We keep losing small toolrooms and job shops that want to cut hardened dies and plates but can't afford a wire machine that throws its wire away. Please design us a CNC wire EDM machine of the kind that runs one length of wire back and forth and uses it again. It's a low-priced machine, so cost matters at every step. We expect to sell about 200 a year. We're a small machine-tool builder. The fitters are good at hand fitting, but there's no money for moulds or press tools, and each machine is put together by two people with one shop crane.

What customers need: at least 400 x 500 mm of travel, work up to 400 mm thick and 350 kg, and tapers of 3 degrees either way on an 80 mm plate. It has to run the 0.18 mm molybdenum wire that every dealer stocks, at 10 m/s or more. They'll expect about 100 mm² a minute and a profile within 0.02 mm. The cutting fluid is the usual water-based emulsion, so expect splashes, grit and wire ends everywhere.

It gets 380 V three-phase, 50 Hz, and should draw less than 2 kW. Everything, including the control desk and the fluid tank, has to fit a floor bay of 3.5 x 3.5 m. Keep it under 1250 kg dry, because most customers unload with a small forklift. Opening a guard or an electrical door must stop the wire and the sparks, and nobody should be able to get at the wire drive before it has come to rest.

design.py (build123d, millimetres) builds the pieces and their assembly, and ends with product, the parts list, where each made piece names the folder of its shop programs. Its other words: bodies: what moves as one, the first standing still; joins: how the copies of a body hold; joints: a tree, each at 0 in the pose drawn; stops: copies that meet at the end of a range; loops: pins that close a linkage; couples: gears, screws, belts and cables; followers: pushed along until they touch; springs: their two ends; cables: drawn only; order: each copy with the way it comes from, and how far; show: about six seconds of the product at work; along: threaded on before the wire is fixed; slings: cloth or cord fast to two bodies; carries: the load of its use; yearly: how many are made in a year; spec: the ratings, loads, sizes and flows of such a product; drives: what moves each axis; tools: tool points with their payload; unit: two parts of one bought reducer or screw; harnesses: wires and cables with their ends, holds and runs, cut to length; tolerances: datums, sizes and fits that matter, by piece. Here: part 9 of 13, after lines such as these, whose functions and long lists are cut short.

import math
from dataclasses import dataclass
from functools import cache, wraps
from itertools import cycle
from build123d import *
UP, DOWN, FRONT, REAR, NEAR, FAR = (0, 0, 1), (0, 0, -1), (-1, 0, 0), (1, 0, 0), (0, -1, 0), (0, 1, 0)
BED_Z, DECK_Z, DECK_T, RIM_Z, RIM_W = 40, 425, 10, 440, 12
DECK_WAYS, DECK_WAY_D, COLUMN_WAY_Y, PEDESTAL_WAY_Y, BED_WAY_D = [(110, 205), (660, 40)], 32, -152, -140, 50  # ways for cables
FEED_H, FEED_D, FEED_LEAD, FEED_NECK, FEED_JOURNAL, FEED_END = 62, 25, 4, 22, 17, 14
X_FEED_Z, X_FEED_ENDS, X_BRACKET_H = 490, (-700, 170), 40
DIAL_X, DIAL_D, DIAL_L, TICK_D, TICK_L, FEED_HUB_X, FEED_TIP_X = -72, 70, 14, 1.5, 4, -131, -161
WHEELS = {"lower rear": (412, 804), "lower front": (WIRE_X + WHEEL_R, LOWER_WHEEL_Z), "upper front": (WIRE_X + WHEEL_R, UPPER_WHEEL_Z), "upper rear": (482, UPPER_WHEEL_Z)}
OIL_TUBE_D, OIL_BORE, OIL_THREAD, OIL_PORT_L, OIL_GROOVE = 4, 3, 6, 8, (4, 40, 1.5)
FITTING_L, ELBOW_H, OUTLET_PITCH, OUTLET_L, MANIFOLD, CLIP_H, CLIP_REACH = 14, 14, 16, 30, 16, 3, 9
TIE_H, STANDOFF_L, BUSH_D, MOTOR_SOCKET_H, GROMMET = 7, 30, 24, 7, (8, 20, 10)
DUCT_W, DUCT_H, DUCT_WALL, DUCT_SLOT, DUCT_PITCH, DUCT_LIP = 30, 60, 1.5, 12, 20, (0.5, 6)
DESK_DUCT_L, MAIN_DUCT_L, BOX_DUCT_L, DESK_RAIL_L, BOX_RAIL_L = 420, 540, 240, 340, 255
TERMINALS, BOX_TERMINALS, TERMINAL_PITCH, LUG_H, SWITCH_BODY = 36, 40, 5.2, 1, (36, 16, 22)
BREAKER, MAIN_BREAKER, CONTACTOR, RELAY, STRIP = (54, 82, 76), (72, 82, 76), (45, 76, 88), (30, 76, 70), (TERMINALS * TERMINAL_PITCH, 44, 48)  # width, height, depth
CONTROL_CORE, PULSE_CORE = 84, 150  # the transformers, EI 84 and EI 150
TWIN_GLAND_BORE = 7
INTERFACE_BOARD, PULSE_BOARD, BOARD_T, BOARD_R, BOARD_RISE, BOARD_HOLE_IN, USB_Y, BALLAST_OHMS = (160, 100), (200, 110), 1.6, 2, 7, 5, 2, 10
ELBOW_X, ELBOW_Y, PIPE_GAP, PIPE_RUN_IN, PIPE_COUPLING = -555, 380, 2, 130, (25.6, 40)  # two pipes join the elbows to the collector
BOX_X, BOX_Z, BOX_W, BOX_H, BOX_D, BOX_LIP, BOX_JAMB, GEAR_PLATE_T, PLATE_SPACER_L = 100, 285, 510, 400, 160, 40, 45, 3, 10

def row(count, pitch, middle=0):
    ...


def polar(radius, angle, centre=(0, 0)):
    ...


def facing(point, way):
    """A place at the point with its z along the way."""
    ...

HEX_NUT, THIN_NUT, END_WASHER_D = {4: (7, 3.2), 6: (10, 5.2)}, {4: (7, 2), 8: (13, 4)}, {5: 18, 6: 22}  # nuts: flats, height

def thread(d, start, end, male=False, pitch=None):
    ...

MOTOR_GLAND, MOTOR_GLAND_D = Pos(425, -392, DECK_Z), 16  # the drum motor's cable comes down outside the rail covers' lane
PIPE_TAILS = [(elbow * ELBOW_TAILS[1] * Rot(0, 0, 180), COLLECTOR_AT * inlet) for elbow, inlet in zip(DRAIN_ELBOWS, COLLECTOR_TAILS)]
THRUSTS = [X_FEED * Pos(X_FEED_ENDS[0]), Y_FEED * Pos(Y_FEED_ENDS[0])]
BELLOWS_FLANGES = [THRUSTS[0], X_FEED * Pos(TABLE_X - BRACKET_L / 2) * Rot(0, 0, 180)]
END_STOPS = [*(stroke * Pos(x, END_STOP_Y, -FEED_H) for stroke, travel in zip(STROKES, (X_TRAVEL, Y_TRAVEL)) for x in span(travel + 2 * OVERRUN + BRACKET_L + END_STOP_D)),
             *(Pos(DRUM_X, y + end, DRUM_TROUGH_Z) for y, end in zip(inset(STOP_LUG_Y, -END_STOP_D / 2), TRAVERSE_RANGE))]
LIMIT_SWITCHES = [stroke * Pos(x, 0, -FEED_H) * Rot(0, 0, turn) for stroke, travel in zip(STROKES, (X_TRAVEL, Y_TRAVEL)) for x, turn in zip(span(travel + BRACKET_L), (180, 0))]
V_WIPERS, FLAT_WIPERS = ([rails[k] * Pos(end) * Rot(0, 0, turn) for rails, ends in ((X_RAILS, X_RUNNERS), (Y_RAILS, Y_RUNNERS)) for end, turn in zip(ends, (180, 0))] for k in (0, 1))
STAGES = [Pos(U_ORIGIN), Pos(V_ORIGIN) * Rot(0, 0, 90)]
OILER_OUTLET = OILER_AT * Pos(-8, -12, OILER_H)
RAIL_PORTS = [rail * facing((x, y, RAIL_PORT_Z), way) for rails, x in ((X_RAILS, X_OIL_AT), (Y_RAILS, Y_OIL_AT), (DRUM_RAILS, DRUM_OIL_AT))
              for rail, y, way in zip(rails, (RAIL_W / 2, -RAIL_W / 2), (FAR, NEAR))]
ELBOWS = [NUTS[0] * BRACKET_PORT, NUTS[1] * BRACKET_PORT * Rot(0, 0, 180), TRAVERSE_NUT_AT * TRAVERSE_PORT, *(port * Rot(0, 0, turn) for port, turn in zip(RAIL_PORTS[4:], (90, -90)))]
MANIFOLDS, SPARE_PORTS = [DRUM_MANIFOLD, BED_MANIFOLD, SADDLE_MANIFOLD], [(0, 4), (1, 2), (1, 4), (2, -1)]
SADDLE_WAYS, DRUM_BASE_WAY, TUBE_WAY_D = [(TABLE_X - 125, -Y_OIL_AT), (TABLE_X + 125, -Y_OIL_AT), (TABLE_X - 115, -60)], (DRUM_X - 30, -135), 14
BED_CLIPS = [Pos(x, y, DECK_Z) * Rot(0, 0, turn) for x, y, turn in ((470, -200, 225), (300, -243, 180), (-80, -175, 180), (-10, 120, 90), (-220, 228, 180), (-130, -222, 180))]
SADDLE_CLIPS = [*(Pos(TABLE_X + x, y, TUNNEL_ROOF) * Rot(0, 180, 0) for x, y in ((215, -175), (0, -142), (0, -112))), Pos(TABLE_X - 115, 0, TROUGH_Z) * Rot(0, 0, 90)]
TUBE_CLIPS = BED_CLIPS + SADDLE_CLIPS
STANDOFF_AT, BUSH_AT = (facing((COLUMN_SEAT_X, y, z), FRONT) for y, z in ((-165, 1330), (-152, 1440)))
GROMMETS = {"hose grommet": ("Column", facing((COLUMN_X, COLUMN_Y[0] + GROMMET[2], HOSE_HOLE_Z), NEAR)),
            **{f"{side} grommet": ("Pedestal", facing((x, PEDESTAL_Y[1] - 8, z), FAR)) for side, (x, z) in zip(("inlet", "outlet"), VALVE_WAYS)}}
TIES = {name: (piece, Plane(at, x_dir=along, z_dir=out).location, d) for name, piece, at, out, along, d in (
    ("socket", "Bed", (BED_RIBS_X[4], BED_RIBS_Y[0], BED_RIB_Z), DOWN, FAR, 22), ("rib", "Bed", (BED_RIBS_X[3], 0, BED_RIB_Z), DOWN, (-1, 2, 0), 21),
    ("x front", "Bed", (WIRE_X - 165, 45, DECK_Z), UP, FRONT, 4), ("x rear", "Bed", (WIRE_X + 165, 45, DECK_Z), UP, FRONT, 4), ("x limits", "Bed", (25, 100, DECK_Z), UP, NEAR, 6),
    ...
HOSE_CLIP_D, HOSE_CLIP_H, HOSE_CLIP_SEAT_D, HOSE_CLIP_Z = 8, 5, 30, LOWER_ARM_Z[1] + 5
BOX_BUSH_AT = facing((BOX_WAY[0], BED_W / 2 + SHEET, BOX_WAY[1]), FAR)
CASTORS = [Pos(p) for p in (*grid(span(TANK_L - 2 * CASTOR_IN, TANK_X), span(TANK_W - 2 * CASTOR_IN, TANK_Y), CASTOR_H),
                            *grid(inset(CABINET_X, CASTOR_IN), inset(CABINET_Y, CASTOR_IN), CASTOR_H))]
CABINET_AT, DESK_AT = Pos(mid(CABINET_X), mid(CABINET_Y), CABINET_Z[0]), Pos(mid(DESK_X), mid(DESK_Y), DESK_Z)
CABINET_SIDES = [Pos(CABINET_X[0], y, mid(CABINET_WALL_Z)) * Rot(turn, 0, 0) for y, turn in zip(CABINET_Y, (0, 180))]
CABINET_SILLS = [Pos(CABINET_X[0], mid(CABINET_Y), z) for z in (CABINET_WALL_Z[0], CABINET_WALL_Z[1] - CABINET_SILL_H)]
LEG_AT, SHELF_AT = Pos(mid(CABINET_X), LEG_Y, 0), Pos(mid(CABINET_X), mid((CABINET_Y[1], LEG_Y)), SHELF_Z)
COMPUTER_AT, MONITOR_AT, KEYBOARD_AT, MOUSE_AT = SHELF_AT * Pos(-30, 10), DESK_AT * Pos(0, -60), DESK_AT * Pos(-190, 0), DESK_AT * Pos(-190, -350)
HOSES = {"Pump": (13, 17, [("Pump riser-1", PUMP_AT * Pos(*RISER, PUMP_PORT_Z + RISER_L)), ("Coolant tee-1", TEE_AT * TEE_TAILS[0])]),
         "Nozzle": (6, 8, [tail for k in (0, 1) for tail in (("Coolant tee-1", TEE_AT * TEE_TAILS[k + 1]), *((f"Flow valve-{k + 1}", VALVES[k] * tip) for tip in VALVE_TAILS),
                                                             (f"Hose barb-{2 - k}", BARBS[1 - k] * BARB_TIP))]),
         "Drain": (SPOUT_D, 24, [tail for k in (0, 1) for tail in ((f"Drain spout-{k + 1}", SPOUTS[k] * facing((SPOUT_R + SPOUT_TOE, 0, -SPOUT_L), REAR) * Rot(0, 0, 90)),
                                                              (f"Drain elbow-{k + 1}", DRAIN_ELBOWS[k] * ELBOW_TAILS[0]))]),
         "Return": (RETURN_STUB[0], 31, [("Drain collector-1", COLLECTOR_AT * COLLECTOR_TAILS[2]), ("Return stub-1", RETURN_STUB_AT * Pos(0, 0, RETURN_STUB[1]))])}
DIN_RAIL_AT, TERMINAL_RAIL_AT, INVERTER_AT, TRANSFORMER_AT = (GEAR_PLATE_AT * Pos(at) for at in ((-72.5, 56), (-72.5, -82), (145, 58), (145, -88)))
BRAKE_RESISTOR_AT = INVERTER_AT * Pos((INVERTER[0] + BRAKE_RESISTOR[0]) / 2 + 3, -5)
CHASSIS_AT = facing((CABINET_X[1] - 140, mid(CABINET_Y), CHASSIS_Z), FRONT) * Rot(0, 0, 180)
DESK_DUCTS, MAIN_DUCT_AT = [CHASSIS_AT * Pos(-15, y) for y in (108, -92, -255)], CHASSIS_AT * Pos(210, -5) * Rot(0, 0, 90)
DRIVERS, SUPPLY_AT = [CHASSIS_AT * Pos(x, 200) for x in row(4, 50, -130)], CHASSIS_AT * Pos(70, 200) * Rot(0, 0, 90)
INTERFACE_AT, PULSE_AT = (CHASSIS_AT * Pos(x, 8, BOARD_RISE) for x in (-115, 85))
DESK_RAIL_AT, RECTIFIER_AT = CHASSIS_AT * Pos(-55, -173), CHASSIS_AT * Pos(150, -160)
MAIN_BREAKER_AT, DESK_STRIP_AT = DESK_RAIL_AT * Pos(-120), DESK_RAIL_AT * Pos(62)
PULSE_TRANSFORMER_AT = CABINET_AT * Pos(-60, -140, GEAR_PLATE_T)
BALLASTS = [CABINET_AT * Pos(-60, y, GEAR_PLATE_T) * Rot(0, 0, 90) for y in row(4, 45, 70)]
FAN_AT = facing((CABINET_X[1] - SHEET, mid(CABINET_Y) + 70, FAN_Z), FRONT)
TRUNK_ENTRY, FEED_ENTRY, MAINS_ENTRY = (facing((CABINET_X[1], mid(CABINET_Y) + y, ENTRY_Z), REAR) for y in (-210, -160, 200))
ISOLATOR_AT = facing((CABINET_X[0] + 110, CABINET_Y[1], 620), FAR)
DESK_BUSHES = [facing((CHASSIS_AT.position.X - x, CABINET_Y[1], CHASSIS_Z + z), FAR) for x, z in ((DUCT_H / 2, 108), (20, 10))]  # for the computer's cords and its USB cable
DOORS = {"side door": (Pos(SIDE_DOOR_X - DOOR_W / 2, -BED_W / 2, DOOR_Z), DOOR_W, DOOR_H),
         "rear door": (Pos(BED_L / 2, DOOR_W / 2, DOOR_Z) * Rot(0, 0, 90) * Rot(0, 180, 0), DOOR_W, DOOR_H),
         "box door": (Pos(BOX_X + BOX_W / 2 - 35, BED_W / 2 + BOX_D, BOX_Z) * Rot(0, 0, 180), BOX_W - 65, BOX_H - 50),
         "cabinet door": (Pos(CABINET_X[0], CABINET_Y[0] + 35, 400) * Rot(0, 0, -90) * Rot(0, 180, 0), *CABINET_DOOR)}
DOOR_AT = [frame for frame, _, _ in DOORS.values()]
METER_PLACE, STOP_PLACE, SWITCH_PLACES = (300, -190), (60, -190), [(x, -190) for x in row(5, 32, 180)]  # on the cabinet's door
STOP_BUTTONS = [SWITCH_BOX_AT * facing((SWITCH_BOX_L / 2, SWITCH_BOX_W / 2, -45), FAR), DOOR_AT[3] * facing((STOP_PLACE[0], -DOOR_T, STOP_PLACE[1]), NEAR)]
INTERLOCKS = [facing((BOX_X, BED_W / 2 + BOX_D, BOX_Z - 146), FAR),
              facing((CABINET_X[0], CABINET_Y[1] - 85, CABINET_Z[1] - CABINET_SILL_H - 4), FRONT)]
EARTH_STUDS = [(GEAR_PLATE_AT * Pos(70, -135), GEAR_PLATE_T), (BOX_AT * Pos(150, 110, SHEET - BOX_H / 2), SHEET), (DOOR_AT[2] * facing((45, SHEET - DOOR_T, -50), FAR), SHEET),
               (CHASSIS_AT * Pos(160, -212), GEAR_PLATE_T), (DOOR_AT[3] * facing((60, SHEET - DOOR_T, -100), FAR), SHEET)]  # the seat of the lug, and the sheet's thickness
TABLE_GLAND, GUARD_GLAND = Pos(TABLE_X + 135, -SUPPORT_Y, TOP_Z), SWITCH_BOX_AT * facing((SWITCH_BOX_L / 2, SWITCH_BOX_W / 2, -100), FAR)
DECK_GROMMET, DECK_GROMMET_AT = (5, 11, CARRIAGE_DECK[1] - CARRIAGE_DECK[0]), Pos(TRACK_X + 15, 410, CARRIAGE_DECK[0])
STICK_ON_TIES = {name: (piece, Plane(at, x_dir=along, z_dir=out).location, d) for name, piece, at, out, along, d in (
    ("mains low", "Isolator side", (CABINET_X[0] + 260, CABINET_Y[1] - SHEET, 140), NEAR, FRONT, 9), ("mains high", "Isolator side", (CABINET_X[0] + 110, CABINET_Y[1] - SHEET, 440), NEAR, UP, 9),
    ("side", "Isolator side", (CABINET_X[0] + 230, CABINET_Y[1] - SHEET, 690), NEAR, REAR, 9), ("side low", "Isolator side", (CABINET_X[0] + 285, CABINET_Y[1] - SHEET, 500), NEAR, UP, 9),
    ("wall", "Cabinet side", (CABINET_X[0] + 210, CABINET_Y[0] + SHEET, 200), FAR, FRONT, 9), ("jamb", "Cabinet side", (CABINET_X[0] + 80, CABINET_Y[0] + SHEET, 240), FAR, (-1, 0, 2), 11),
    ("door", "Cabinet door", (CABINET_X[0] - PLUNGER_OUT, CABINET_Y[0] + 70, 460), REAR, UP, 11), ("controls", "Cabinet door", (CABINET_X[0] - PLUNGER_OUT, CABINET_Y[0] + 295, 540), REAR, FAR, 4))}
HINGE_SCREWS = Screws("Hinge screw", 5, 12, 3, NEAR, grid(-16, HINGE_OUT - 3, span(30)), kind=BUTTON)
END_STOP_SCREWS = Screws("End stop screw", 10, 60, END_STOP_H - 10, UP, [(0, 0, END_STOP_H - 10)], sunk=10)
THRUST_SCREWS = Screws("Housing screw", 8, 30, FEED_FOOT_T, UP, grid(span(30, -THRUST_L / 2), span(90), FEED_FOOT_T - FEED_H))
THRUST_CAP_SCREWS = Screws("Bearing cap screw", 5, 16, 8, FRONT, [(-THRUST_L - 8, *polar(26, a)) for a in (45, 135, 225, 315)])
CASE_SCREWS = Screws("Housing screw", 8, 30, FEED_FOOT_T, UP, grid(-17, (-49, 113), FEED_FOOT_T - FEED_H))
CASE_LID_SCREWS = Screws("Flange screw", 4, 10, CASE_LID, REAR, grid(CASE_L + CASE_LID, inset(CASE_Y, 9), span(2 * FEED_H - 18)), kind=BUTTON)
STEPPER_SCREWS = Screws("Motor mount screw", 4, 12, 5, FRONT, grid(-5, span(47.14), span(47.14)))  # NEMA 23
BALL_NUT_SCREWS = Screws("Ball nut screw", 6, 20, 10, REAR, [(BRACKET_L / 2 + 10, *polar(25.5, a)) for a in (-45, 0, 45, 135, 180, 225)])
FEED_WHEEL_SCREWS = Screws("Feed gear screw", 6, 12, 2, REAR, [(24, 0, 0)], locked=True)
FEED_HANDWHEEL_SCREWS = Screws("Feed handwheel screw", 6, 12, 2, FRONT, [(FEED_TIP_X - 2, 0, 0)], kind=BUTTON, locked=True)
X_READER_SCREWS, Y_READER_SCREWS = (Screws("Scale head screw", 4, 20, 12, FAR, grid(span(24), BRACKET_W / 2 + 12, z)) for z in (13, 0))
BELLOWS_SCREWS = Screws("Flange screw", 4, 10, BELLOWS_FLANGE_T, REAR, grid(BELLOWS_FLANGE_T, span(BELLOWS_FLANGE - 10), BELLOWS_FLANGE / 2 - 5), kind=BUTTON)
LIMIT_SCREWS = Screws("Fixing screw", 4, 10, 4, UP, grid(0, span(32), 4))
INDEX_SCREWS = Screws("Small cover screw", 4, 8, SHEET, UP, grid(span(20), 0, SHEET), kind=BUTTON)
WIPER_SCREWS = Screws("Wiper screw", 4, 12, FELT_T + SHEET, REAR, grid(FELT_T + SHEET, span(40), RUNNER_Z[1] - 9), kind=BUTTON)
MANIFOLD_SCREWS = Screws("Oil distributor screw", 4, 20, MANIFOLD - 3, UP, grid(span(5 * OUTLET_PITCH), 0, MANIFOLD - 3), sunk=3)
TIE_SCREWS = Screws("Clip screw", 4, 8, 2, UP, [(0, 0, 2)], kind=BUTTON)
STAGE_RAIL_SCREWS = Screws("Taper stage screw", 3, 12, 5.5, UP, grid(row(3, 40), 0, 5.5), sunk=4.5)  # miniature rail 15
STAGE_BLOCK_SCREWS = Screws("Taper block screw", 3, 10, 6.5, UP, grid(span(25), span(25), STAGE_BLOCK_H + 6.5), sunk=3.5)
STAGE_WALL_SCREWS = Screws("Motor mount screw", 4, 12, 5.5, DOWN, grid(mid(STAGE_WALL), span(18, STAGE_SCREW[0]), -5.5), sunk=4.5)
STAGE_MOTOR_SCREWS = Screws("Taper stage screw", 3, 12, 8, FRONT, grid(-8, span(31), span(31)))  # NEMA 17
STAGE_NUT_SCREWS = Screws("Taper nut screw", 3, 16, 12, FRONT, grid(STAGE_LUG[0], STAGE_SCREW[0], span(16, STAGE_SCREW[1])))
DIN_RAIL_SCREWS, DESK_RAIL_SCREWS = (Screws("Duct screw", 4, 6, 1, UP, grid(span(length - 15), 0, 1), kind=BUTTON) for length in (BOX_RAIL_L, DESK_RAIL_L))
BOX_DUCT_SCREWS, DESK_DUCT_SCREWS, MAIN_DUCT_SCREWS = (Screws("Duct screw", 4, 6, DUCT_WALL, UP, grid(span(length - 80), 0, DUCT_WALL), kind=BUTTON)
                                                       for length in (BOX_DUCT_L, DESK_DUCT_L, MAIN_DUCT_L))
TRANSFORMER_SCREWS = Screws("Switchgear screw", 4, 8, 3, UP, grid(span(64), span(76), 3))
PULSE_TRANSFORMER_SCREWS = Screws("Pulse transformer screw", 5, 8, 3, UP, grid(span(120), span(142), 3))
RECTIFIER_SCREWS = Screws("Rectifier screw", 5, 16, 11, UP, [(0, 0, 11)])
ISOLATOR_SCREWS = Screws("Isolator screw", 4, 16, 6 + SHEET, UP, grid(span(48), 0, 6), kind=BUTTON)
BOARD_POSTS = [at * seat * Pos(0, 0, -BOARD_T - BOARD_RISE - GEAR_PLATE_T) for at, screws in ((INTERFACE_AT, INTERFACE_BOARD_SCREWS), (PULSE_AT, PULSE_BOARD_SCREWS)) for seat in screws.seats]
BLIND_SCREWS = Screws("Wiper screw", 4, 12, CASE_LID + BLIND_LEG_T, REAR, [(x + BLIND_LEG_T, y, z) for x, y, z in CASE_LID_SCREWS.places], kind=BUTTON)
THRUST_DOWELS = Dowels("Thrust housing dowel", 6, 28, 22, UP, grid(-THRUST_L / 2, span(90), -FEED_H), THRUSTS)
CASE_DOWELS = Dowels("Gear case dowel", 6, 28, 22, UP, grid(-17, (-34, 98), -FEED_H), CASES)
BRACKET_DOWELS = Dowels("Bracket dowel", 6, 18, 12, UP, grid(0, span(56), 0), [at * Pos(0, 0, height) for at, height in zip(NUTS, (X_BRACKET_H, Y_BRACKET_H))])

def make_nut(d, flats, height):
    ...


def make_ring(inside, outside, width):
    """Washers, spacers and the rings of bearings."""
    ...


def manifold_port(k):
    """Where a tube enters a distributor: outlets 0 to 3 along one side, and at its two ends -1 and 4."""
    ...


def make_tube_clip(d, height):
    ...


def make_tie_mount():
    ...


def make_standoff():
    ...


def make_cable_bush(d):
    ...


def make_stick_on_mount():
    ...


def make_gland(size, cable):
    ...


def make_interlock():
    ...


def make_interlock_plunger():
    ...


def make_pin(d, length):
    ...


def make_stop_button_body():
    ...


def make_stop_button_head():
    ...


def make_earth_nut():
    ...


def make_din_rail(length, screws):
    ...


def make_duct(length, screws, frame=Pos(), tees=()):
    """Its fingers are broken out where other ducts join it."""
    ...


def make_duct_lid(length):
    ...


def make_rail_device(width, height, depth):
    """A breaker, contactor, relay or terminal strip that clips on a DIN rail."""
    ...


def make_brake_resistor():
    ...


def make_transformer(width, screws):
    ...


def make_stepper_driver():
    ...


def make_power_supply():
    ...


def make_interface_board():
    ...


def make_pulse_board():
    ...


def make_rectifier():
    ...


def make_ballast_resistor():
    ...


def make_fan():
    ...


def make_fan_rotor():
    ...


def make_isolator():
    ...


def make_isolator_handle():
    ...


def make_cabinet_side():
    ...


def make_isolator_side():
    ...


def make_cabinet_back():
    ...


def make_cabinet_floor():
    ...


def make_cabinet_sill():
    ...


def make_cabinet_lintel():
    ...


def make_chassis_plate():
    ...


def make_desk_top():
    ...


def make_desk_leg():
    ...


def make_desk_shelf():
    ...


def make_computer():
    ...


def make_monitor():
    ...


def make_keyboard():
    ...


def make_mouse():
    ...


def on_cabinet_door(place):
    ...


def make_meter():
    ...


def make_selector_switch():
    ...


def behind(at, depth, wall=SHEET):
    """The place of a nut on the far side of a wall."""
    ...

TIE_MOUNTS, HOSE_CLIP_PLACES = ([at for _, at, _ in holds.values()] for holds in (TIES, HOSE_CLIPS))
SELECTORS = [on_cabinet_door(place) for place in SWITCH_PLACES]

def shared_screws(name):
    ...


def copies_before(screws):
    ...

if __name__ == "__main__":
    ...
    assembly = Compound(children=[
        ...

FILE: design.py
        BRAKE_RESISTOR_AT * make_brake_resistor(),  # Braking resistor-1
        *shared_screws("Switchgear screw"),  # Switchgear screw
        TRANSFORMER_AT * make_transformer(CONTROL_CORE, TRANSFORMER_SCREWS),  # Control transformer-1

        CABINET_AT * make_cabinet_floor(),  # Cabinet floor-1
        CABINET_SIDES[0] * make_cabinet_side(),  # Cabinet side-1
        CABINET_SIDES[1] * make_isolator_side(),  # Isolator side-1
        CABINET_AT * make_cabinet_back(),  # Cabinet back-1
        CABINET_SILLS[0] * make_cabinet_sill(),  # Cabinet sill-1
        CABINET_SILLS[1] * make_cabinet_lintel(),  # Cabinet lintel-1
        CHASSIS_AT * make_chassis_plate(),  # Chassis plate-1
        DESK_AT * make_desk_top(),  # Desk top-1
        LEG_AT * make_desk_leg(),  # Desk leg-1
        SHELF_AT * make_desk_shelf(),  # Desk shelf-1
        *[at * Pos(0, 0, GEAR_PLATE_T) * make_nut(8, *THIN_NUT[8]) for at in CASTORS[4:]],  # Castor nut
        on_cabinet_door(METER_PLACE) * make_meter(),  # Gap meter-1
        *[at * make_selector_switch() for at in SELECTORS],  # Selector switch
        *[behind(at, 3) * make_nut(16, 19, 3) for at in SELECTORS],  # Selector switch nut
        *[at * make_stepper_driver() for at in DRIVERS],  # Stepper driver
        SUPPLY_AT * make_power_supply(),  # Power supply-1
        PULSE_TRANSFORMER_AT * make_transformer(PULSE_CORE, PULSE_TRANSFORMER_SCREWS),  # Pulse transformer-1
        *PULSE_TRANSFORMER_SCREWS.copies(PULSE_TRANSFORMER_AT),  # Pulse transformer screw
        *[at * make_ballast_resistor() for at in BALLASTS],  # Ballast resistor
        RECTIFIER_AT * make_rectifier(),  # Rectifier-1
        *RECTIFIER_SCREWS.copies(RECTIFIER_AT),  # Rectifier screw
        *[at * make_ring(3, 4.2, BOARD_RISE + GEAR_PLATE_T) for at in BOARD_POSTS],  # Board standoff
        INTERFACE_AT * make_interface_board(),  # Interface board-1
        *shared_screws("Board screw"),  # Board screw
        PULSE_AT * make_pulse_board(),  # Pulse board-1
        DESK_RAIL_AT * make_din_rail(DESK_RAIL_L, DESK_RAIL_SCREWS),  # Desk rail-1
        MAIN_BREAKER_AT * make_rail_device(*MAIN_BREAKER),  # Main breaker-1
        *[at * make_duct(DESK_DUCT_L, DESK_DUCT_SCREWS) for at in DESK_DUCTS],  # Desk duct
        *[at * make_duct_lid(DESK_DUCT_L) for at in DESK_DUCTS],  # Desk duct lid
        MAIN_DUCT_AT * make_duct(MAIN_DUCT_L, MAIN_DUCT_SCREWS, MAIN_DUCT_AT, DESK_DUCTS),  # Main duct-1
        MAIN_DUCT_AT * make_duct_lid(MAIN_DUCT_L),  # Main duct lid-1
        FAN_AT * make_fan(),  # Fan-1
        FAN_AT * make_fan_rotor(),  # Fan rotor-1
        ISOLATOR_AT * make_isolator(),  # Isolator-1
        ISOLATOR_AT * make_isolator_handle(),  # Isolator handle-1
        *ISOLATOR_SCREWS.copies(ISOLATOR_AT),  # Isolator screw
        COMPUTER_AT * make_computer(),  # Computer-1
        MONITOR_AT * make_monitor(),  # Monitor-1
        KEYBOARD_AT * make_keyboard(),  # Keyboard-1
        MOUSE_AT * make_mouse(),  # Mouse-1

        *[at * make_stop_button_body() for at in STOP_BUTTONS],  # Stop button body
        *[at * make_stop_button_head() for at in STOP_BUTTONS],  # Stop button head
        *[behind(at, 5) * make_nut(22, 27, 5) for at in STOP_BUTTONS],  # Stop button nut
        *[at * make_interlock() for at in INTERLOCKS],  # Interlock switch
        *[at * make_interlock_plunger() for at in INTERLOCKS],  # Interlock plunger
        *[at * make_nut(12, 14, 3) for at in INTERLOCKS],  # Interlock nut
        *[behind(seat, 0, t) * make_pin(5, 12) for seat, t in EARTH_STUDS],  # Earth stud
        *[seat * Pos(0, 0, LUG_H) * make_earth_nut() for seat, _ in EARTH_STUDS],  # Earth nut
        *[at * make_gland(16, 9) for at in (MOTOR_GLAND, FEED_ENTRY, MAINS_ENTRY)],  # Gland
        TABLE_GLAND * make_gland(16, TWIN_GLAND_BORE),  # Twin gland-1
        *[behind(at, 5) * make_nut(16, 22, 5) for at in (FEED_ENTRY, MAINS_ENTRY)],  # Gland nut
        GUARD_GLAND * make_gland(12, 5),  # Small gland-1
        behind(GUARD_GLAND, 5) * make_nut(12, 17, 5),  # Small gland nut-1
        TRUNK_ENTRY * make_gland(32, 24),  # Trunk gland-1
        behind(TRUNK_ENTRY, 5) * make_nut(32, 41, 5),  # Trunk gland nut-1
        *[at * make_cable_bush(BUSH_D) for at in (BUSH_AT, *DESK_BUSHES)],  # Cable bush
        BOX_BUSH_AT * make_cable_bush(BED_WAY_D),  # Box cable bush-1
        *[at * make_tube_clip(HOSE_CLIP_D, HOSE_CLIP_H) for at in HOSE_CLIP_PLACES],  # Hose clip
        *[at * make_ring(*GROMMET) for _, at in GROMMETS.values()],  # Grommet
        DECK_GROMMET_AT * make_ring(*DECK_GROMMET),  # Deck grommet-1
        STANDOFF_AT * make_standoff(),  # Standoff-1
        *[at * make_tie_mount() for at in TIE_MOUNTS],  # Tie mount
        *[at * make_stick_on_mount() for _, at, _ in STICK_ON_TIES.values()],  # Stick-on mount
    ])


# ---------------------------------------------------------------- product

DARK, BLUE, CREAM, WHITE = "#33373b paint", "#1f6fba paint", "#cfcfc4 paint", "#e4e2ee plastic"
IRON, PLATE, LINER, BLACK, RUBBER = "cast iron GJL-300", "steel DC01", "PTFE slideway liner", "black plastic", "black rubber"
BODIES = {"frame": []}


def made(material, finish, *names, **words):
    return {name: {"folder": name.lower().replace(" ", "_"), "material": material, "finish": finish, **words} for name in names}


def bought(what, *names, **words):
    return {name: {"bought": what, **words} for name in names}


def unit(what, **parts):
    """The parts of one bought unit, each as (finish, grams) or (finish, grams, threads)."""
    return {name.replace("_", " "): {"bought": what, **dict(zip(("finish", "grams", "threads"), part))} for name, part in parts.items()}


def on_axis(axis, d, start, end, male=False, pitch=None):
    point = lambda s: [s * (axis == k) for k in "XYZ"]
    return thread(d, point(start), point(end), male, pitch)


def placed_thread(datum, d, start, end):
    """A tapped hole given in the machine's frame."""
    return thread(d, *((datum.inverse() * Pos(p)).position for p in (start, end)))


def ball_screw_threads(ends):
    return [on_axis("X", FEED_JOURNAL, DIAL_X, DIAL_X + 10, True, 1), *FEED_HANDWHEEL_SCREWS.threads() * (ends == X_FEED_ENDS), *FEED_WHEEL_SCREWS.threads(Pos(ends[0] - ends[1]))]


def copies(name, *numbers):
    return [f"{name}-{k}" for k in numbers]


def put(body, names, way=None, travel=80, **words):
    """A step of the order, which also enters its copies in their body. A dict in place of the names gives each its own body."""
    names = [names] if isinstance(names, str) else names
    for name in names:
        if not name.startswith("@"):
            BODIES.setdefault(names[name] if isinstance(names, dict) else body, []).append(name)
    return {"put": list(names), **({"from": [round(v, 4) for v in way], "travel": travel} if way is not None else {}), **words}


def turned_by(frame, way):
    return tuple((frame * Pos(way)).position - frame.position)


def fasten(body, screws, which=0, frame=Pos(), onward=None):
    """The steps that put in one pattern of a set of screws; onward is their further way out of a narrow place."""
    count, steps = len(screws.places), []
    at_once = count // (1 + screws.opposed)
    for first in range(0, count, at_once):
        names, way = copies(screws.name, *(copies_before(screws) + which * count + first + k + 1 for k in range(at_once))), turned_by(frame, screws.ways[first])
        steps.append(put(body, names, path=[[v * (screws.length + 1) for v in way], *onward]) if onward else put(body, names, way, screws.length + 1))
    return steps


def group(name, steps, way=None, travel=150, **words):
    return [{"group": name, "steps": steps}, put(None, "@" + name, way, travel, **words)]


def bearing(name, number, fixed, turning, way, travel=120):
    return put(None, {f"{name} outer ring-{number}": fixed, f"{name} inner ring-{number}": turning}, way, travel)


def pin(body, dowels, which=0):
    return put(body, copies(dowels.name, 2 * which + 1, 2 * which + 2), dowels.way, dowels.length + 8)


def screwed_on(body, name, screws, frames, *which, onward=()):
    """Small fittings that are set down along the z of their frames."""
    return [step for k in which for step in (put(body, f"{name}-{k + 1}", path=[list(turned_by(frames[k], (0, 0, 40))), *onward]), *fasten(body, screws, k, frames[k], onward))]


def tie_steps(body, piece):
    carriers, frames, _ = zip(*TIES.values())
    return screwed_on(body, "Tie mount", TIE_SCREWS, frames, *(k for k, carrier in enumerate(carriers) if carrier == piece))


def distributor_steps(body, k):
    plugs = copies("Oil plug", *(n for n, (on, _) in enumerate(SPARE_PORTS, 1) if on == k))
    return [put(body, [f"Oil distributor-{k + 1}", *plugs], turned_by(MANIFOLDS[k], UP)), *fasten(body, MANIFOLD_SCREWS, k, MANIFOLDS[k])]


def liners(axis):
    return [*copies(f"{axis} V liner", 1, 2), f"{axis} flat liner-1"]


def wiper_steps(body, first):
    """At both ends of both runners of a slide."""
    return [step for k in (first, first + 1) for kind, before in (("V", 0), ("Flat", len(V_WIPERS))) for out in [turned_by(V_WIPERS[k], REAR)]
            for step in (put(body, f"{kind} wiper-{k + 1}", out, 40), put(body, f"{kind} wiper plate-{k + 1}", out, 40), *fasten(body, WIPER_SCREWS, before + k, V_WIPERS[k]))]


def rail_steps(k, name, body, screws):
    return [put(body, [f"{name} V rail-1", f"{name} flat rail-1"], UP), *fasten(body, screws, 0), *fasten(body, screws, 1),
            *(put(body, f"Oil fitting-{j + 1}" if k < 2 else f"Oil elbow-{j}", turned_by(RAIL_PORTS[j], UP), 30) for j in (2 * k, 2 * k + 1)),
            *screwed_on(body, "End stop", END_STOP_SCREWS, END_STOPS, 2 * k, 2 * k + 1)]


def feed_steps(k, axis, fixed, moving, rail_set, scale_set):
    """The rails, end stops, limit switches, feed drive and scale of one axis."""
    n, screw, rotor, frame = k + 1, f"{axis.lower()} screw", f"{axis.lower()} rotor", THRUSTS[k]
    hand, gear = turned_by(frame, FRONT), turned_by(frame, REAR)
    off = 15 - FEED_TIP_X  # to pass the screw's end
    wheel = lambda: [put(screw, "Feed dial-1", hand, off), put(screw, "Handwheel spacer-1", hand, off), put(screw, "Feed key-1", UP), put(screw, "Feed handwheel-1", hand),
                     put(screw, "Feed end washer-1", hand), *fasten(screw, FEED_HANDWHEEL_SCREWS)]
    bellows = lambda: [put(None, {"Bellows flange-1": fixed, "Screw bellows-1": fixed, "Bellows flange-2": moving}, hand, 600)] if axis == "X" else []
    flange = lambda body, j: fasten(body, BELLOWS_SCREWS, j, BELLOWS_FLANGES[j], [[0, 0, 80]]) if axis == "X" else []
    return [*rail_steps(k, axis, fixed, rail_set), *screwed_on(fixed, "Limit switch", LIMIT_SCREWS, LIMIT_SWITCHES, 2 * k, 2 * k + 1),
            *group(f"{axis} feed drive", [
                put(None, {f"{axis} ball screw-1": screw, f"{axis} ball nut-1": moving}),
                put(moving, f"{axis} nut bracket-1", hand, 600), *fasten(moving, BALL_NUT_SCREWS, k, frame), put(moving, f"Oil elbow-{n}", turned_by(ELBOWS[k], UP)), pin(moving, BRACKET_DOWELS, k),
                *bellows(), *flange(moving, 1), put(fixed, f"Thrust housing-{n}", hand, off), *flange(fixed, 0),
                bearing("Thrust bearing", 2 * n - 1, fixed, screw, hand, off), bearing("Thrust bearing", 2 * n, fixed, screw, hand, off),
                put(fixed, f"Thrust cap-{n}", hand, off), *fasten(fixed, THRUST_CAP_SCREWS, k, frame),
                put(screw, f"Thrust spacer-{n}", hand, off), put(screw, f"Feed locknut-{n}", hand, off), *(wheel() if axis == "X" else []),
                put(fixed, f"Gear case-{n}", gear), bearing("Tail bearing", n, fixed, screw, gear), put(screw, f"Feed key-{n + 1}", path=[[0, 0, 8], [60 * v for v in gear]]),
                put(screw, f"Feed gear-{n}", gear), put(screw, f"Feed end washer-{n + 1}", gear), *fasten(screw, FEED_WHEEL_SCREWS, k, frame),
                *group(f"{axis} stepper", [put(None, {f"Feed stepper-{n}": fixed, f"Feed stepper shaft-{n}": rotor}), put(rotor, f"Feed pinion-{n}", gear),
                                           put(rotor, f"Feed pinion set screw-{n}", UP)], hand, 40),
                *fasten(fixed, STEPPER_SCREWS, k, frame, [[75 * v for v in hand], [0, 0, 150]]), put(fixed, f"Gear case lid-{n}", gear),
                *([put(fixed, "Roller cover case-1", gear), *fasten(fixed, BLIND_SCREWS)] if axis == "X" else fasten(fixed, CASE_LID_SCREWS, 0, frame))], UP, 200),
            *fasten(fixed, THRUST_SCREWS, k), *fasten(fixed, CASE_SCREWS, k), pin(fixed, THRUST_DOWELS, k), pin(fixed, CASE_DOWELS, k),
            *(screwed_on(fixed, "Dial index", INDEX_SCREWS, THRUSTS, k) if axis == "X" else []),
            *([put(fixed, copies("Scale spacer", 1, 2), UP)] if axis == "X" else []),
            put(None, {f"{axis} scale-1": fixed, f"{axis} scale head-1": moving}, UP, 150), *fasten(fixed, scale_set), *fasten(moving, (X_READER_SCREWS, Y_READER_SCREWS)[k], 0, frame)]


def stage_steps(k, fixed, moving, slide):
    """One stage of the taper head."""
    n, frame, rotor = k + 1, STAGES[k], moving.replace("slide", "screw")
    motor = turned_by(frame, REAR)
    return [put(fixed, f"Taper rail-{n}", UP), *fasten(fixed, STAGE_RAIL_SCREWS, k), put(moving, f"Taper block-{n}", turned_by(frame, FRONT), 100), put(fixed, f"Taper stop pin-{n}", UP),
            put(moving, slide, UP), *fasten(moving, STAGE_BLOCK_SCREWS, k),
            *group(f"{moving} drive", [put(None, {f"Taper stepper-{n}": fixed, f"Taper lead screw-{n}": rotor, f"Taper nut-{n}": moving}),
                                       put(fixed, f"Taper motor plate-{n}", turned_by(frame, FRONT), 100), *fasten(fixed, STAGE_MOTOR_SCREWS, k, frame)], motor, 140),
            *fasten(fixed, STAGE_WALL_SCREWS, k), *fasten(moving, STAGE_NUT_SCREWS, k, frame, [[-24 * v for v in motor], [0, 0, 120]])]


def cartridge_steps(k, body):
    n, wheel = k + 1, f"{list(WHEELS)[k]} wheel"
    return [*group(f"{wheel} cartridge", [put(body, f"Wheel cartridge-{n}"), bearing("Wheel bearing", 2 * n - 1, body, wheel, NEAR),
                                          put(wheel, f"Wheel spacer-{n}", NEAR), bearing("Wheel bearing", 2 * n, body, wheel, NEAR),
                                          put(wheel, f"Guide wheel-{n}", FAR), put(wheel, f"Guide wheel nut-{n}", NEAR), put(body, f"Wheel wave spring-{n}", NEAR), put(body, f"Cartridge cap-{n}", NEAR)], FAR, 90),
            put(body, f"Cartridge set screw-{n}", UP)]


def contact_steps(k, body):
    return [put(body, f"Contact {part}-{k + 1}", FAR) for part in ("post", "stud", "block", "washer", "nut")]


def stop_button_steps(n, body, out):
    return [put(body, [f"Stop button body-{n}", f"Stop button head-{n}"], out), put(body, f"Stop button nut-{n}", tuple(-Vector(out)), 40)]


PLUNGERS = ["box plunger", "cabinet plunger"]


def interlock_steps(k, body, *onward):
    return [put(None, {f"Interlock switch-{k + 1}": body, f"Interlock plunger-{k + 1}": PLUNGERS[k]}, path=[list(turned_by(INTERLOCKS[k], (0, 0, -60))), *onward]),
            put(body, f"Interlock nut-{k + 1}", turned_by(INTERLOCKS[k], UP), 30)]


def earth_steps(k, body, *onward):
    seat, _ = EARTH_STUDS[k]
    return [put(body, f"Earth stud-{k + 1}", turned_by(seat, DOWN), 30), put(body, f"Earth nut-{k + 1}", path=[list(turned_by(seat, (0, 0, 60))), *onward])]


def gland_steps(gland, nut, at):
    return [put("frame", gland, turned_by(at, UP), 30), put("frame", nut, turned_by(at, DOWN), 20)]


def sleeves():
    return [(f"{kind} hose sleeve-{n}", copy, tip) for kind, (_, _, tails) in HOSES.items() for n, (copy, tip) in enumerate(tails, 1)]


def sleeve_steps(body, *fittings):
    """Those under the deck come in through the bed's open sole."""
    onward = lambda x, y, z: [[0, 0, -100], [-x / 2, -y / 2, 0], [0, 0, -300]] if body == "frame" and z < DECK_Z else []
    off = lambda sleeve: max(25, HOSES[sleeve.split()[0]][1] + 1)
    return [put(body, sleeve, path=[list(turned_by(tip, (0, 0, off(sleeve)))), *onward(*tip.position)]) for sleeve, copy, tip in sleeves() if copy in fittings]


def drain_pipe_steps(k, side, across):
    """With its couplings on, a pipe comes up through the bed's open sole and is pushed onto the collector; its elbow is screwed in after it."""
    couplings = [put("frame", f"Pipe coupling-{n}", turned_by(tip, DOWN)) for n, tip in enumerate(PIPE_TAILS[k], 2 * k + 1)]
    return group(f"{side.lower()} drain", [put("frame", f"{side} drain pipe-1"), *couplings],
                 path=[list(turned_by(PIPE_TAILS[k][1], (0, 0, PIPE_COUPLING[1] / 2 + 2))), [0, 0, -130], [0, across, 0], [0, 0, -300]])


def stick_on_steps(body, piece, *onward):
    return [put(body, f"Stick-on mount-{n}", path=[list(turned_by(at, (0, 0, 150))), *onward]) for n, (carrier, at, _) in enumerate(STICK_ON_TIES.values(), 1) if carrier == piece]


DOOR_COPIES = [("Bed door-1", "Long lock knob-1", "Bed-1"), ("Bed door-2", "Long lock knob-2", "Bed-1"),
               ("Box door-1", "Short lock knob-1", "Electric box-1"), ("Cabinet door-1", "Short lock knob-2", "Isolator side-1")]


def door_steps(k, fittings=()):
    name, n, (panel, knob, _), frame = list(DOORS)[k], k + 1, DOOR_COPIES[k], DOOR_AT[k]
    out, inward, lock = turned_by(frame, NEAR), turned_by(frame, FAR), f"{list(DOORS)[k]} lock"
    hinges = [put(None, {f"Hinge leaf-{h}": "frame", f"Hinge knuckle-{h}": name}, turned_by(frame, FRONT)) for h in (2 * n - 1, 2 * n)]
    barrel = "Plate lock barrel-1" if name == "cabinet door" else f"Lock barrel-{n}"
    steps = group(name, [put(name, panel), *hinges, put(None, {barrel: name, knob: lock}, out), put(name, f"Lock nut-{n}", inward), *fittings, put(lock, f"Lock cam-{n}", inward)],
                  path=[list(turned_by(frame, (-14, 0, 0))), list(turned_by(frame, (0, -100, 0)))])
    return steps + [step for h in (2 * k, 2 * k + 1) if k < 3 for step in fasten("frame", HINGE_SCREWS, h, frame)]


def hinge(name, on, at, axis, **words):
    return {"name": name, "type": "hinge", "on": on, "moves": name, "at": list(at.position), "axis": list(turned_by(at, axis)), **words}


def slide(name, on, moves, at, axis, reach, **words):
    return {"name": name, "type": "slide", "on": on, "moves": moves, "at": list(at.position), "axis": list(axis), "range": list(reach), **words}


def stops(joint, reach, *pairs):
    return [{"joint": joint, "at": at, "between": list(pair)} for at, pair in zip(reach, pairs)]


def flow(inlet, outlet, clear, **words):
    return {"of": "water", "bar": 0.4, "in": list((inlet * Pos(0, 0, -3)).position), "out": list((outlet * Pos(0, 0, -1)).position), "bore": clear, **words}


def oil_line(name, after, start, end, *via):
    """A tube between two ports, each as (copy, place). On its way a number is a free length, a place is a clip, and a point is where the fitter leads it."""
    clips = {f"clip {k + 1}": at for k, at in enumerate(TUBE_CLIPS) if any(at is stop for stop in via)}
    entry = lambda stop: next(label for label, at in clips.items() if at is stop) if isinstance(stop, Location) else list(stop) if isinstance(stop, tuple) else stop
    return {"name": f"Oil to {name}", "after": after,
            "ends": {label: {"on": copy, "by": "fitting", "at": list(at.position), "out": list(turned_by(at, UP))} for label, (copy, at) in (("feed", start), ("point", end))},
            "holds": {label: {"by": "Tube " + label.replace(" ", "-"), "at": list((at * Pos(0, 0, CLIP_H)).position), "along": list(turned_by(at, REAR))} for label, at in clips.items()},
            "runs": [["feed", *map(entry, via), "point"]],
            "cables": [{"kind": f"black PU hose {OIL_TUBE_D}x2.5", "d": OIL_TUBE_D, "from": "feed", "to": "point"}]}


def oil_lines():
    """From the hand oiler through the junctions on the drum base, the bed and the saddle to the six rails and the three nuts."""
    junction = lambda k, port: (f"Oil distributor-{k + 1}", MANIFOLDS[k] * manifold_port(port))
    rail_port = lambda k: (f"Oil fitting-{k + 1}", RAIL_PORTS[k] * Pos(0, 0, FITTING_L))
    elbow = lambda k: (f"Oil elbow-{k + 1}", ELBOWS[k] * facing((FITTING_L, 0, ELBOW_H), REAR))
    return [oil_line("drum base", "Oiler-1", ("Oiler-1", OILER_OUTLET * Pos(0, 0, FITTING_L)), junction(0, -1), 180, (635, -278, 672), (590, -255, 664), (568, -220, 632)),
            oil_line("drum V rail", "Oil distributor-1", junction(0, 1), elbow(3), 175, (626, -125, 622), (585, -62, 626)),
            oil_line("drum flat rail", "Oil distributor-1", junction(0, 3), elbow(4), 160, (668, -125, 622), (683, -64, 626)),
            oil_line("traverse nut", "@drum carriage", junction(0, 2), elbow(2), 290, (656, -70, 622), (680, 0, 650), (676, 12, 708)),
            oil_line("bed", "@drum base", junction(0, 0), junction(1, -1), 350, (607, -148, 623), (*DRUM_BASE_WAY, 605), (590, -125, 520), (540, -140, 432), BED_CLIPS[0],
                     190, (405, -241, 428), BED_CLIPS[1], 315, (80, -240, 430)),
            oil_line("X V rail", "Oil fitting-1", junction(1, 0), rail_port(0), 165, (-55, -205, 430), BED_CLIPS[5], 255, (-295, -212, 445), (-339, -225, 468)),
            oil_line("X flat rail", "Oil fitting-2", junction(1, 3), rail_port(1), 250, (-24, -80, 432), BED_CLIPS[3], 300, (-18, 195, 428), (-70, 228, 428), BED_CLIPS[4], 165, (-325, 218, 458)),
            oil_line("saddle", "@saddle", junction(1, 1), junction(2, 4), 95, BED_CLIPS[2], 450, (-260, -175, 428), (-315, -175, 479), (-260, -175, 528), SADDLE_CLIPS[0],
                     140, (-112, -186, 545), (-118, -198, 583)),
            oil_line("X nut", "@saddle", junction(2, 0), elbow(0), 290, (-145, -92, 520)),
            oil_line("Y flat rail", "Oil fitting-4", junction(2, 2), rail_port(3), 315, (-145, -126, 524), (-230, -128, 524), (*SADDLE_WAYS[1], 560), (-252, -130, 635)),
            oil_line("Y V rail", "Oil fitting-3", junction(2, 3), rail_port(2), 300, (-145, -142, 524), SADDLE_CLIPS[1], 270, (-485, -134, 532), (*SADDLE_WAYS[0], 560), (-508, -130, 635)),
            oil_line("Y nut", "@Y feed drive", junction(2, 1), elbow(1), 300, (-145, -110, 524), SADDLE_CLIPS[2], 245, (-470, -104, 524), (-492, -78, 526), (*SADDLE_WAYS[2], 560), (-495, -38, 576),
                     SADDLE_CLIPS[3], 430, (-505, 165, 568), (-490, 202, 599), (-465, 165, 630))]


# ---------------------------------------------------------------- wiring and hoses

# A terminal lists its wires pin by pin, as net or net:label, with - for a free pin. Pins of one name are joined in turn.
STEPPER_WIRES = {a: f"{a}_A+:coil {a}_A-:coil {a}_B+:coil {a}_B-:coil" for a in "XYUV"}
STEP_WIRES = {a: f"+5V:{a} {a}_STEP {a}_DIR" for a in "XYUV"}

LIMITS = {side: f"+24F:{side} GND:{side} LIMIT_{side.upper()}" for side in ("front", "rear", "far", "near")}
SCALE_WIRES = {a: f"+5V:{a}_scale {a}_COUNT_A {a}_COUNT_B GND:{a}_scale" for a in "XY"}
GAP_WIRES, GATE_WIRES, METER_WIRES = "WORK:1 WORK:2 WIRE:upper WIRE:lower", "GATE4 GATE3 GATE2 GATE1 GAP +5V:pulse GND:pulse", "SHUNT+ SHUNT- VOLTS"
FEED_WIRES, PUMP_WIRES, DRUM_WIRES = "L1:feed L2:feed L3:feed PE:feed", "PUMP_U PUMP_V PUMP_W PE:pump", "U V W PE:drum"
STATION_WIRES, LOCK_WIRES = "+24V:head STOP1:head", "STOP2:guard STOP3 UNLOCK GND:lock"
CONTROL_WIRES = " ".join(["BREAK WIRE:sense +24V:trunk GND:trunk STOP4 DRUM PUMP SLOW AT_SPEED", *LIMITS.values()])
TRUNK_CORES = [GAP_WIRES + " PE:trunk", CONTROL_WIRES, " ".join(STEPPER_WIRES.values()), " ".join(SCALE_WIRES.values())]  # four cables in one sleeve
TRUNK_WIRES = " ".join(TRUNK_CORES)
TRUNK_PINS, SOCKET_PINS = [polar(4.5 * ring, k * 60 / ring) for ring in (4, 3, 2) for k in range(6 * ring)], [polar(6, a) for a in (45, 135, 225, 315)]

# The boards' connectors: pitch, place of pin 1, edge (1 upper, -1 lower) and wires
BRANCHES = row(4, 22, 48)
INTERFACE_PLUGS = {"J1": (3.81, 12, -1, "+24V:board GND:board PULSES_ON AT_SPEED CONTROL:board RUN"), "J2": (2.5, -22, 1, " ".join(STEP_WIRES.values())), "J3": (2.5, 62, 1, GATE_WIRES),
                   "J4": (2.5, 30, 1, " ".join(SCALE_WIRES.values())), "J5": (3.81, -58, -1, " ".join(LIMITS.values())), "J6": (3.81, 60, -1, "BREAK WIRE:sense")}
PULSE_PLUGS = {"J1": (5.08, -83, -1, "DC+ DC-"), "J2": (5.08, -16, -1, GAP_WIRES), "J3": (2.5, 53, 1, GATE_WIRES), "J4": (2.5, -47, -1, METER_WIRES),
               **{f"J{4 + n}": (5.08, x - 5, -1, f"WIRE:{n} DRAIN{n}") for n, x in enumerate(BRANCHES, 1)}}

# Size, colour and amps of single wires, by their whole name, their label or their net; the rest carry signals.
GAUGES = {name: gauge for gauge, names in {
    ("1.5 mm2 black", 4): "L1 L2 L3 1L1 1L2 1L3 2L1 2L2 2L3 3L1 3L2 3L3 4L1 4L2 4L3", ("1.5 mm2 blue", 1.5): "N 1N", ("1.5 mm2 green-yellow", 0): "PE",
    ("0.75 mm2 black", 1.1): "U V W 1U 1V 1W PUMP_U PUMP_V PUMP_W", ("2.5 mm2 brown", 10): "AC1 AC2", ("2.5 mm2 red", 10): "DC+", ("2.5 mm2 black", 10): "DC-",
    ("1.5 mm2 red flex", 6.3): "WORK", ("1.5 mm2 black flex", 6.3): "WIRE:upper WIRE:lower", ("0.75 mm2 white silicone", 3.1): "WIRE DRAIN1 DRAIN2 DRAIN3 DRAIN4",
    ("0.75 mm2 white silicone 600 V", 0.2): "BRAKE+ BRAKE-", ("0.75 mm2 red", 4): "+36V", ("0.75 mm2 grey", 4): "0V", ("0.5 mm2 orange", 2.8): ":coil",
    ("0.5 mm2 blue", 0.5): "+24V GND:trunk GND:board :K1 :K2 GND:K3 :relay GND:supply STOP1 STOP2 STOP3 STOP4 STOP5 STOP6 READY UNLOCK CONTROL RUN DRUM DRUM_ON PUMP SLOW PULSES_ON"}.items() for name in names.split()}
SIGNAL_GAUGE = "0.25 mm2 violet", 0.05

# Kind, diameter, amps, and the colours of the cores
FEED_CABLE, TAPER_CABLE = ("4x0.34 robot cable", 5.2, 2.8, "black green red blue"), ("4x0.25 robot cable", 4.8, 1.5, "black green red blue")
LIMIT_CABLE, SENSOR_CABLE = ("3x0.14 robot cable", 3.5, 0.02, "brown blue black"), ("3x0.34 cable", 4.3, 0.15, "brown blue black")
OVERTRAVEL_CABLE, LOCK_CABLE = (*SENSOR_CABLE[:3], "brown white blue"), ("4x0.25 robot cable", 4.8, 0.5, "brown white black blue")
SCALE_CABLE, PAIR_CABLE = ("4x0.14 screened robot cable", 4.4, 0.1, "brown green yellow white"), ("2x0.5 robot cable", 5, 0.3, "brown blue")
MAINS_CABLE, SUPPLY_CABLE = ("5x1.5 cable", 8.8, 4, "brown black grey blue green-yellow"), ("4x1.5 cable", 8.6, 1.7, "brown black grey green-yellow")
PUMP_CABLE, DRUM_CABLE = ("4x0.75 cable", 7, 0.3, "brown black grey green-yellow"), ("grey 4x0.75 screened robot cable", 8, 1.1, "brown black grey green-yellow")
TRUNK_CABLES = [("5x1.5 cable", 8.8, 6.3, "brown black grey blue green-yellow"), ("21x0.25 screened cable", 9.6, 0.5, "black " * 21),  # black cores are numbered
                ("16x0.5 screened cable", 11.5, 2.8, "black " * 16), ("8x0.14 screened cable", 5.8, 0.1, "brown green yellow white red grey pink blue")]
CORD, USB_LEAD, VIDEO_LEAD = ("3x0.75 cable", 5.7, 0.7, "brown blue green-yellow"), ("USB cable", 4), ("HDMI cable", 6)
PUMP_HOSE, NOZZLE_HOSE, DRAIN_HOSE, RETURN_HOSE = ((f"{stuff} hose {outside}x{inside}", outside) for stuff, (inside, outside, _) in zip(("grey PVC", "black PU", "black spiral-reinforced PU", "black PVC"), HOSES.values()))
DUCT_LANES = row(7, 4, DUCT_H / 2)  # heights at which the wires lie in a duct
END_LENGTHS = {"ferrule": 5, "ring": 11, "spade": 12, "solder": 1, "JST": 3, "M8": 30, "C13": 44, "USB-A": 24, "USB-B": 24, "HDMI": 30}  # before the free length starts


def port(frame, at, out, along=None):
    """A terminal in a piece's frame: its z is the way out, and its x runs along the pins."""
    return frame * (Plane(at, x_dir=along, z_dir=out).location if along else facing(at, out))


def rail_port(frame, size, side, x=0):
    """The upper (1) or lower (-1) terminals of a device on a DIN rail."""
    return port(frame, (x, side * size[1] / 2, DUCT_H / 2), (0, side, 0), REAR)


def on_floor(d, *places):
    return [(x, y, d / 2) for x, y in places]


def listed(vector):
    return [round(v, 3) for v in vector]


def dressing(label):
    return {"dressed": True, **({"cover": "sleeve"} if label.startswith("phases") else {})}
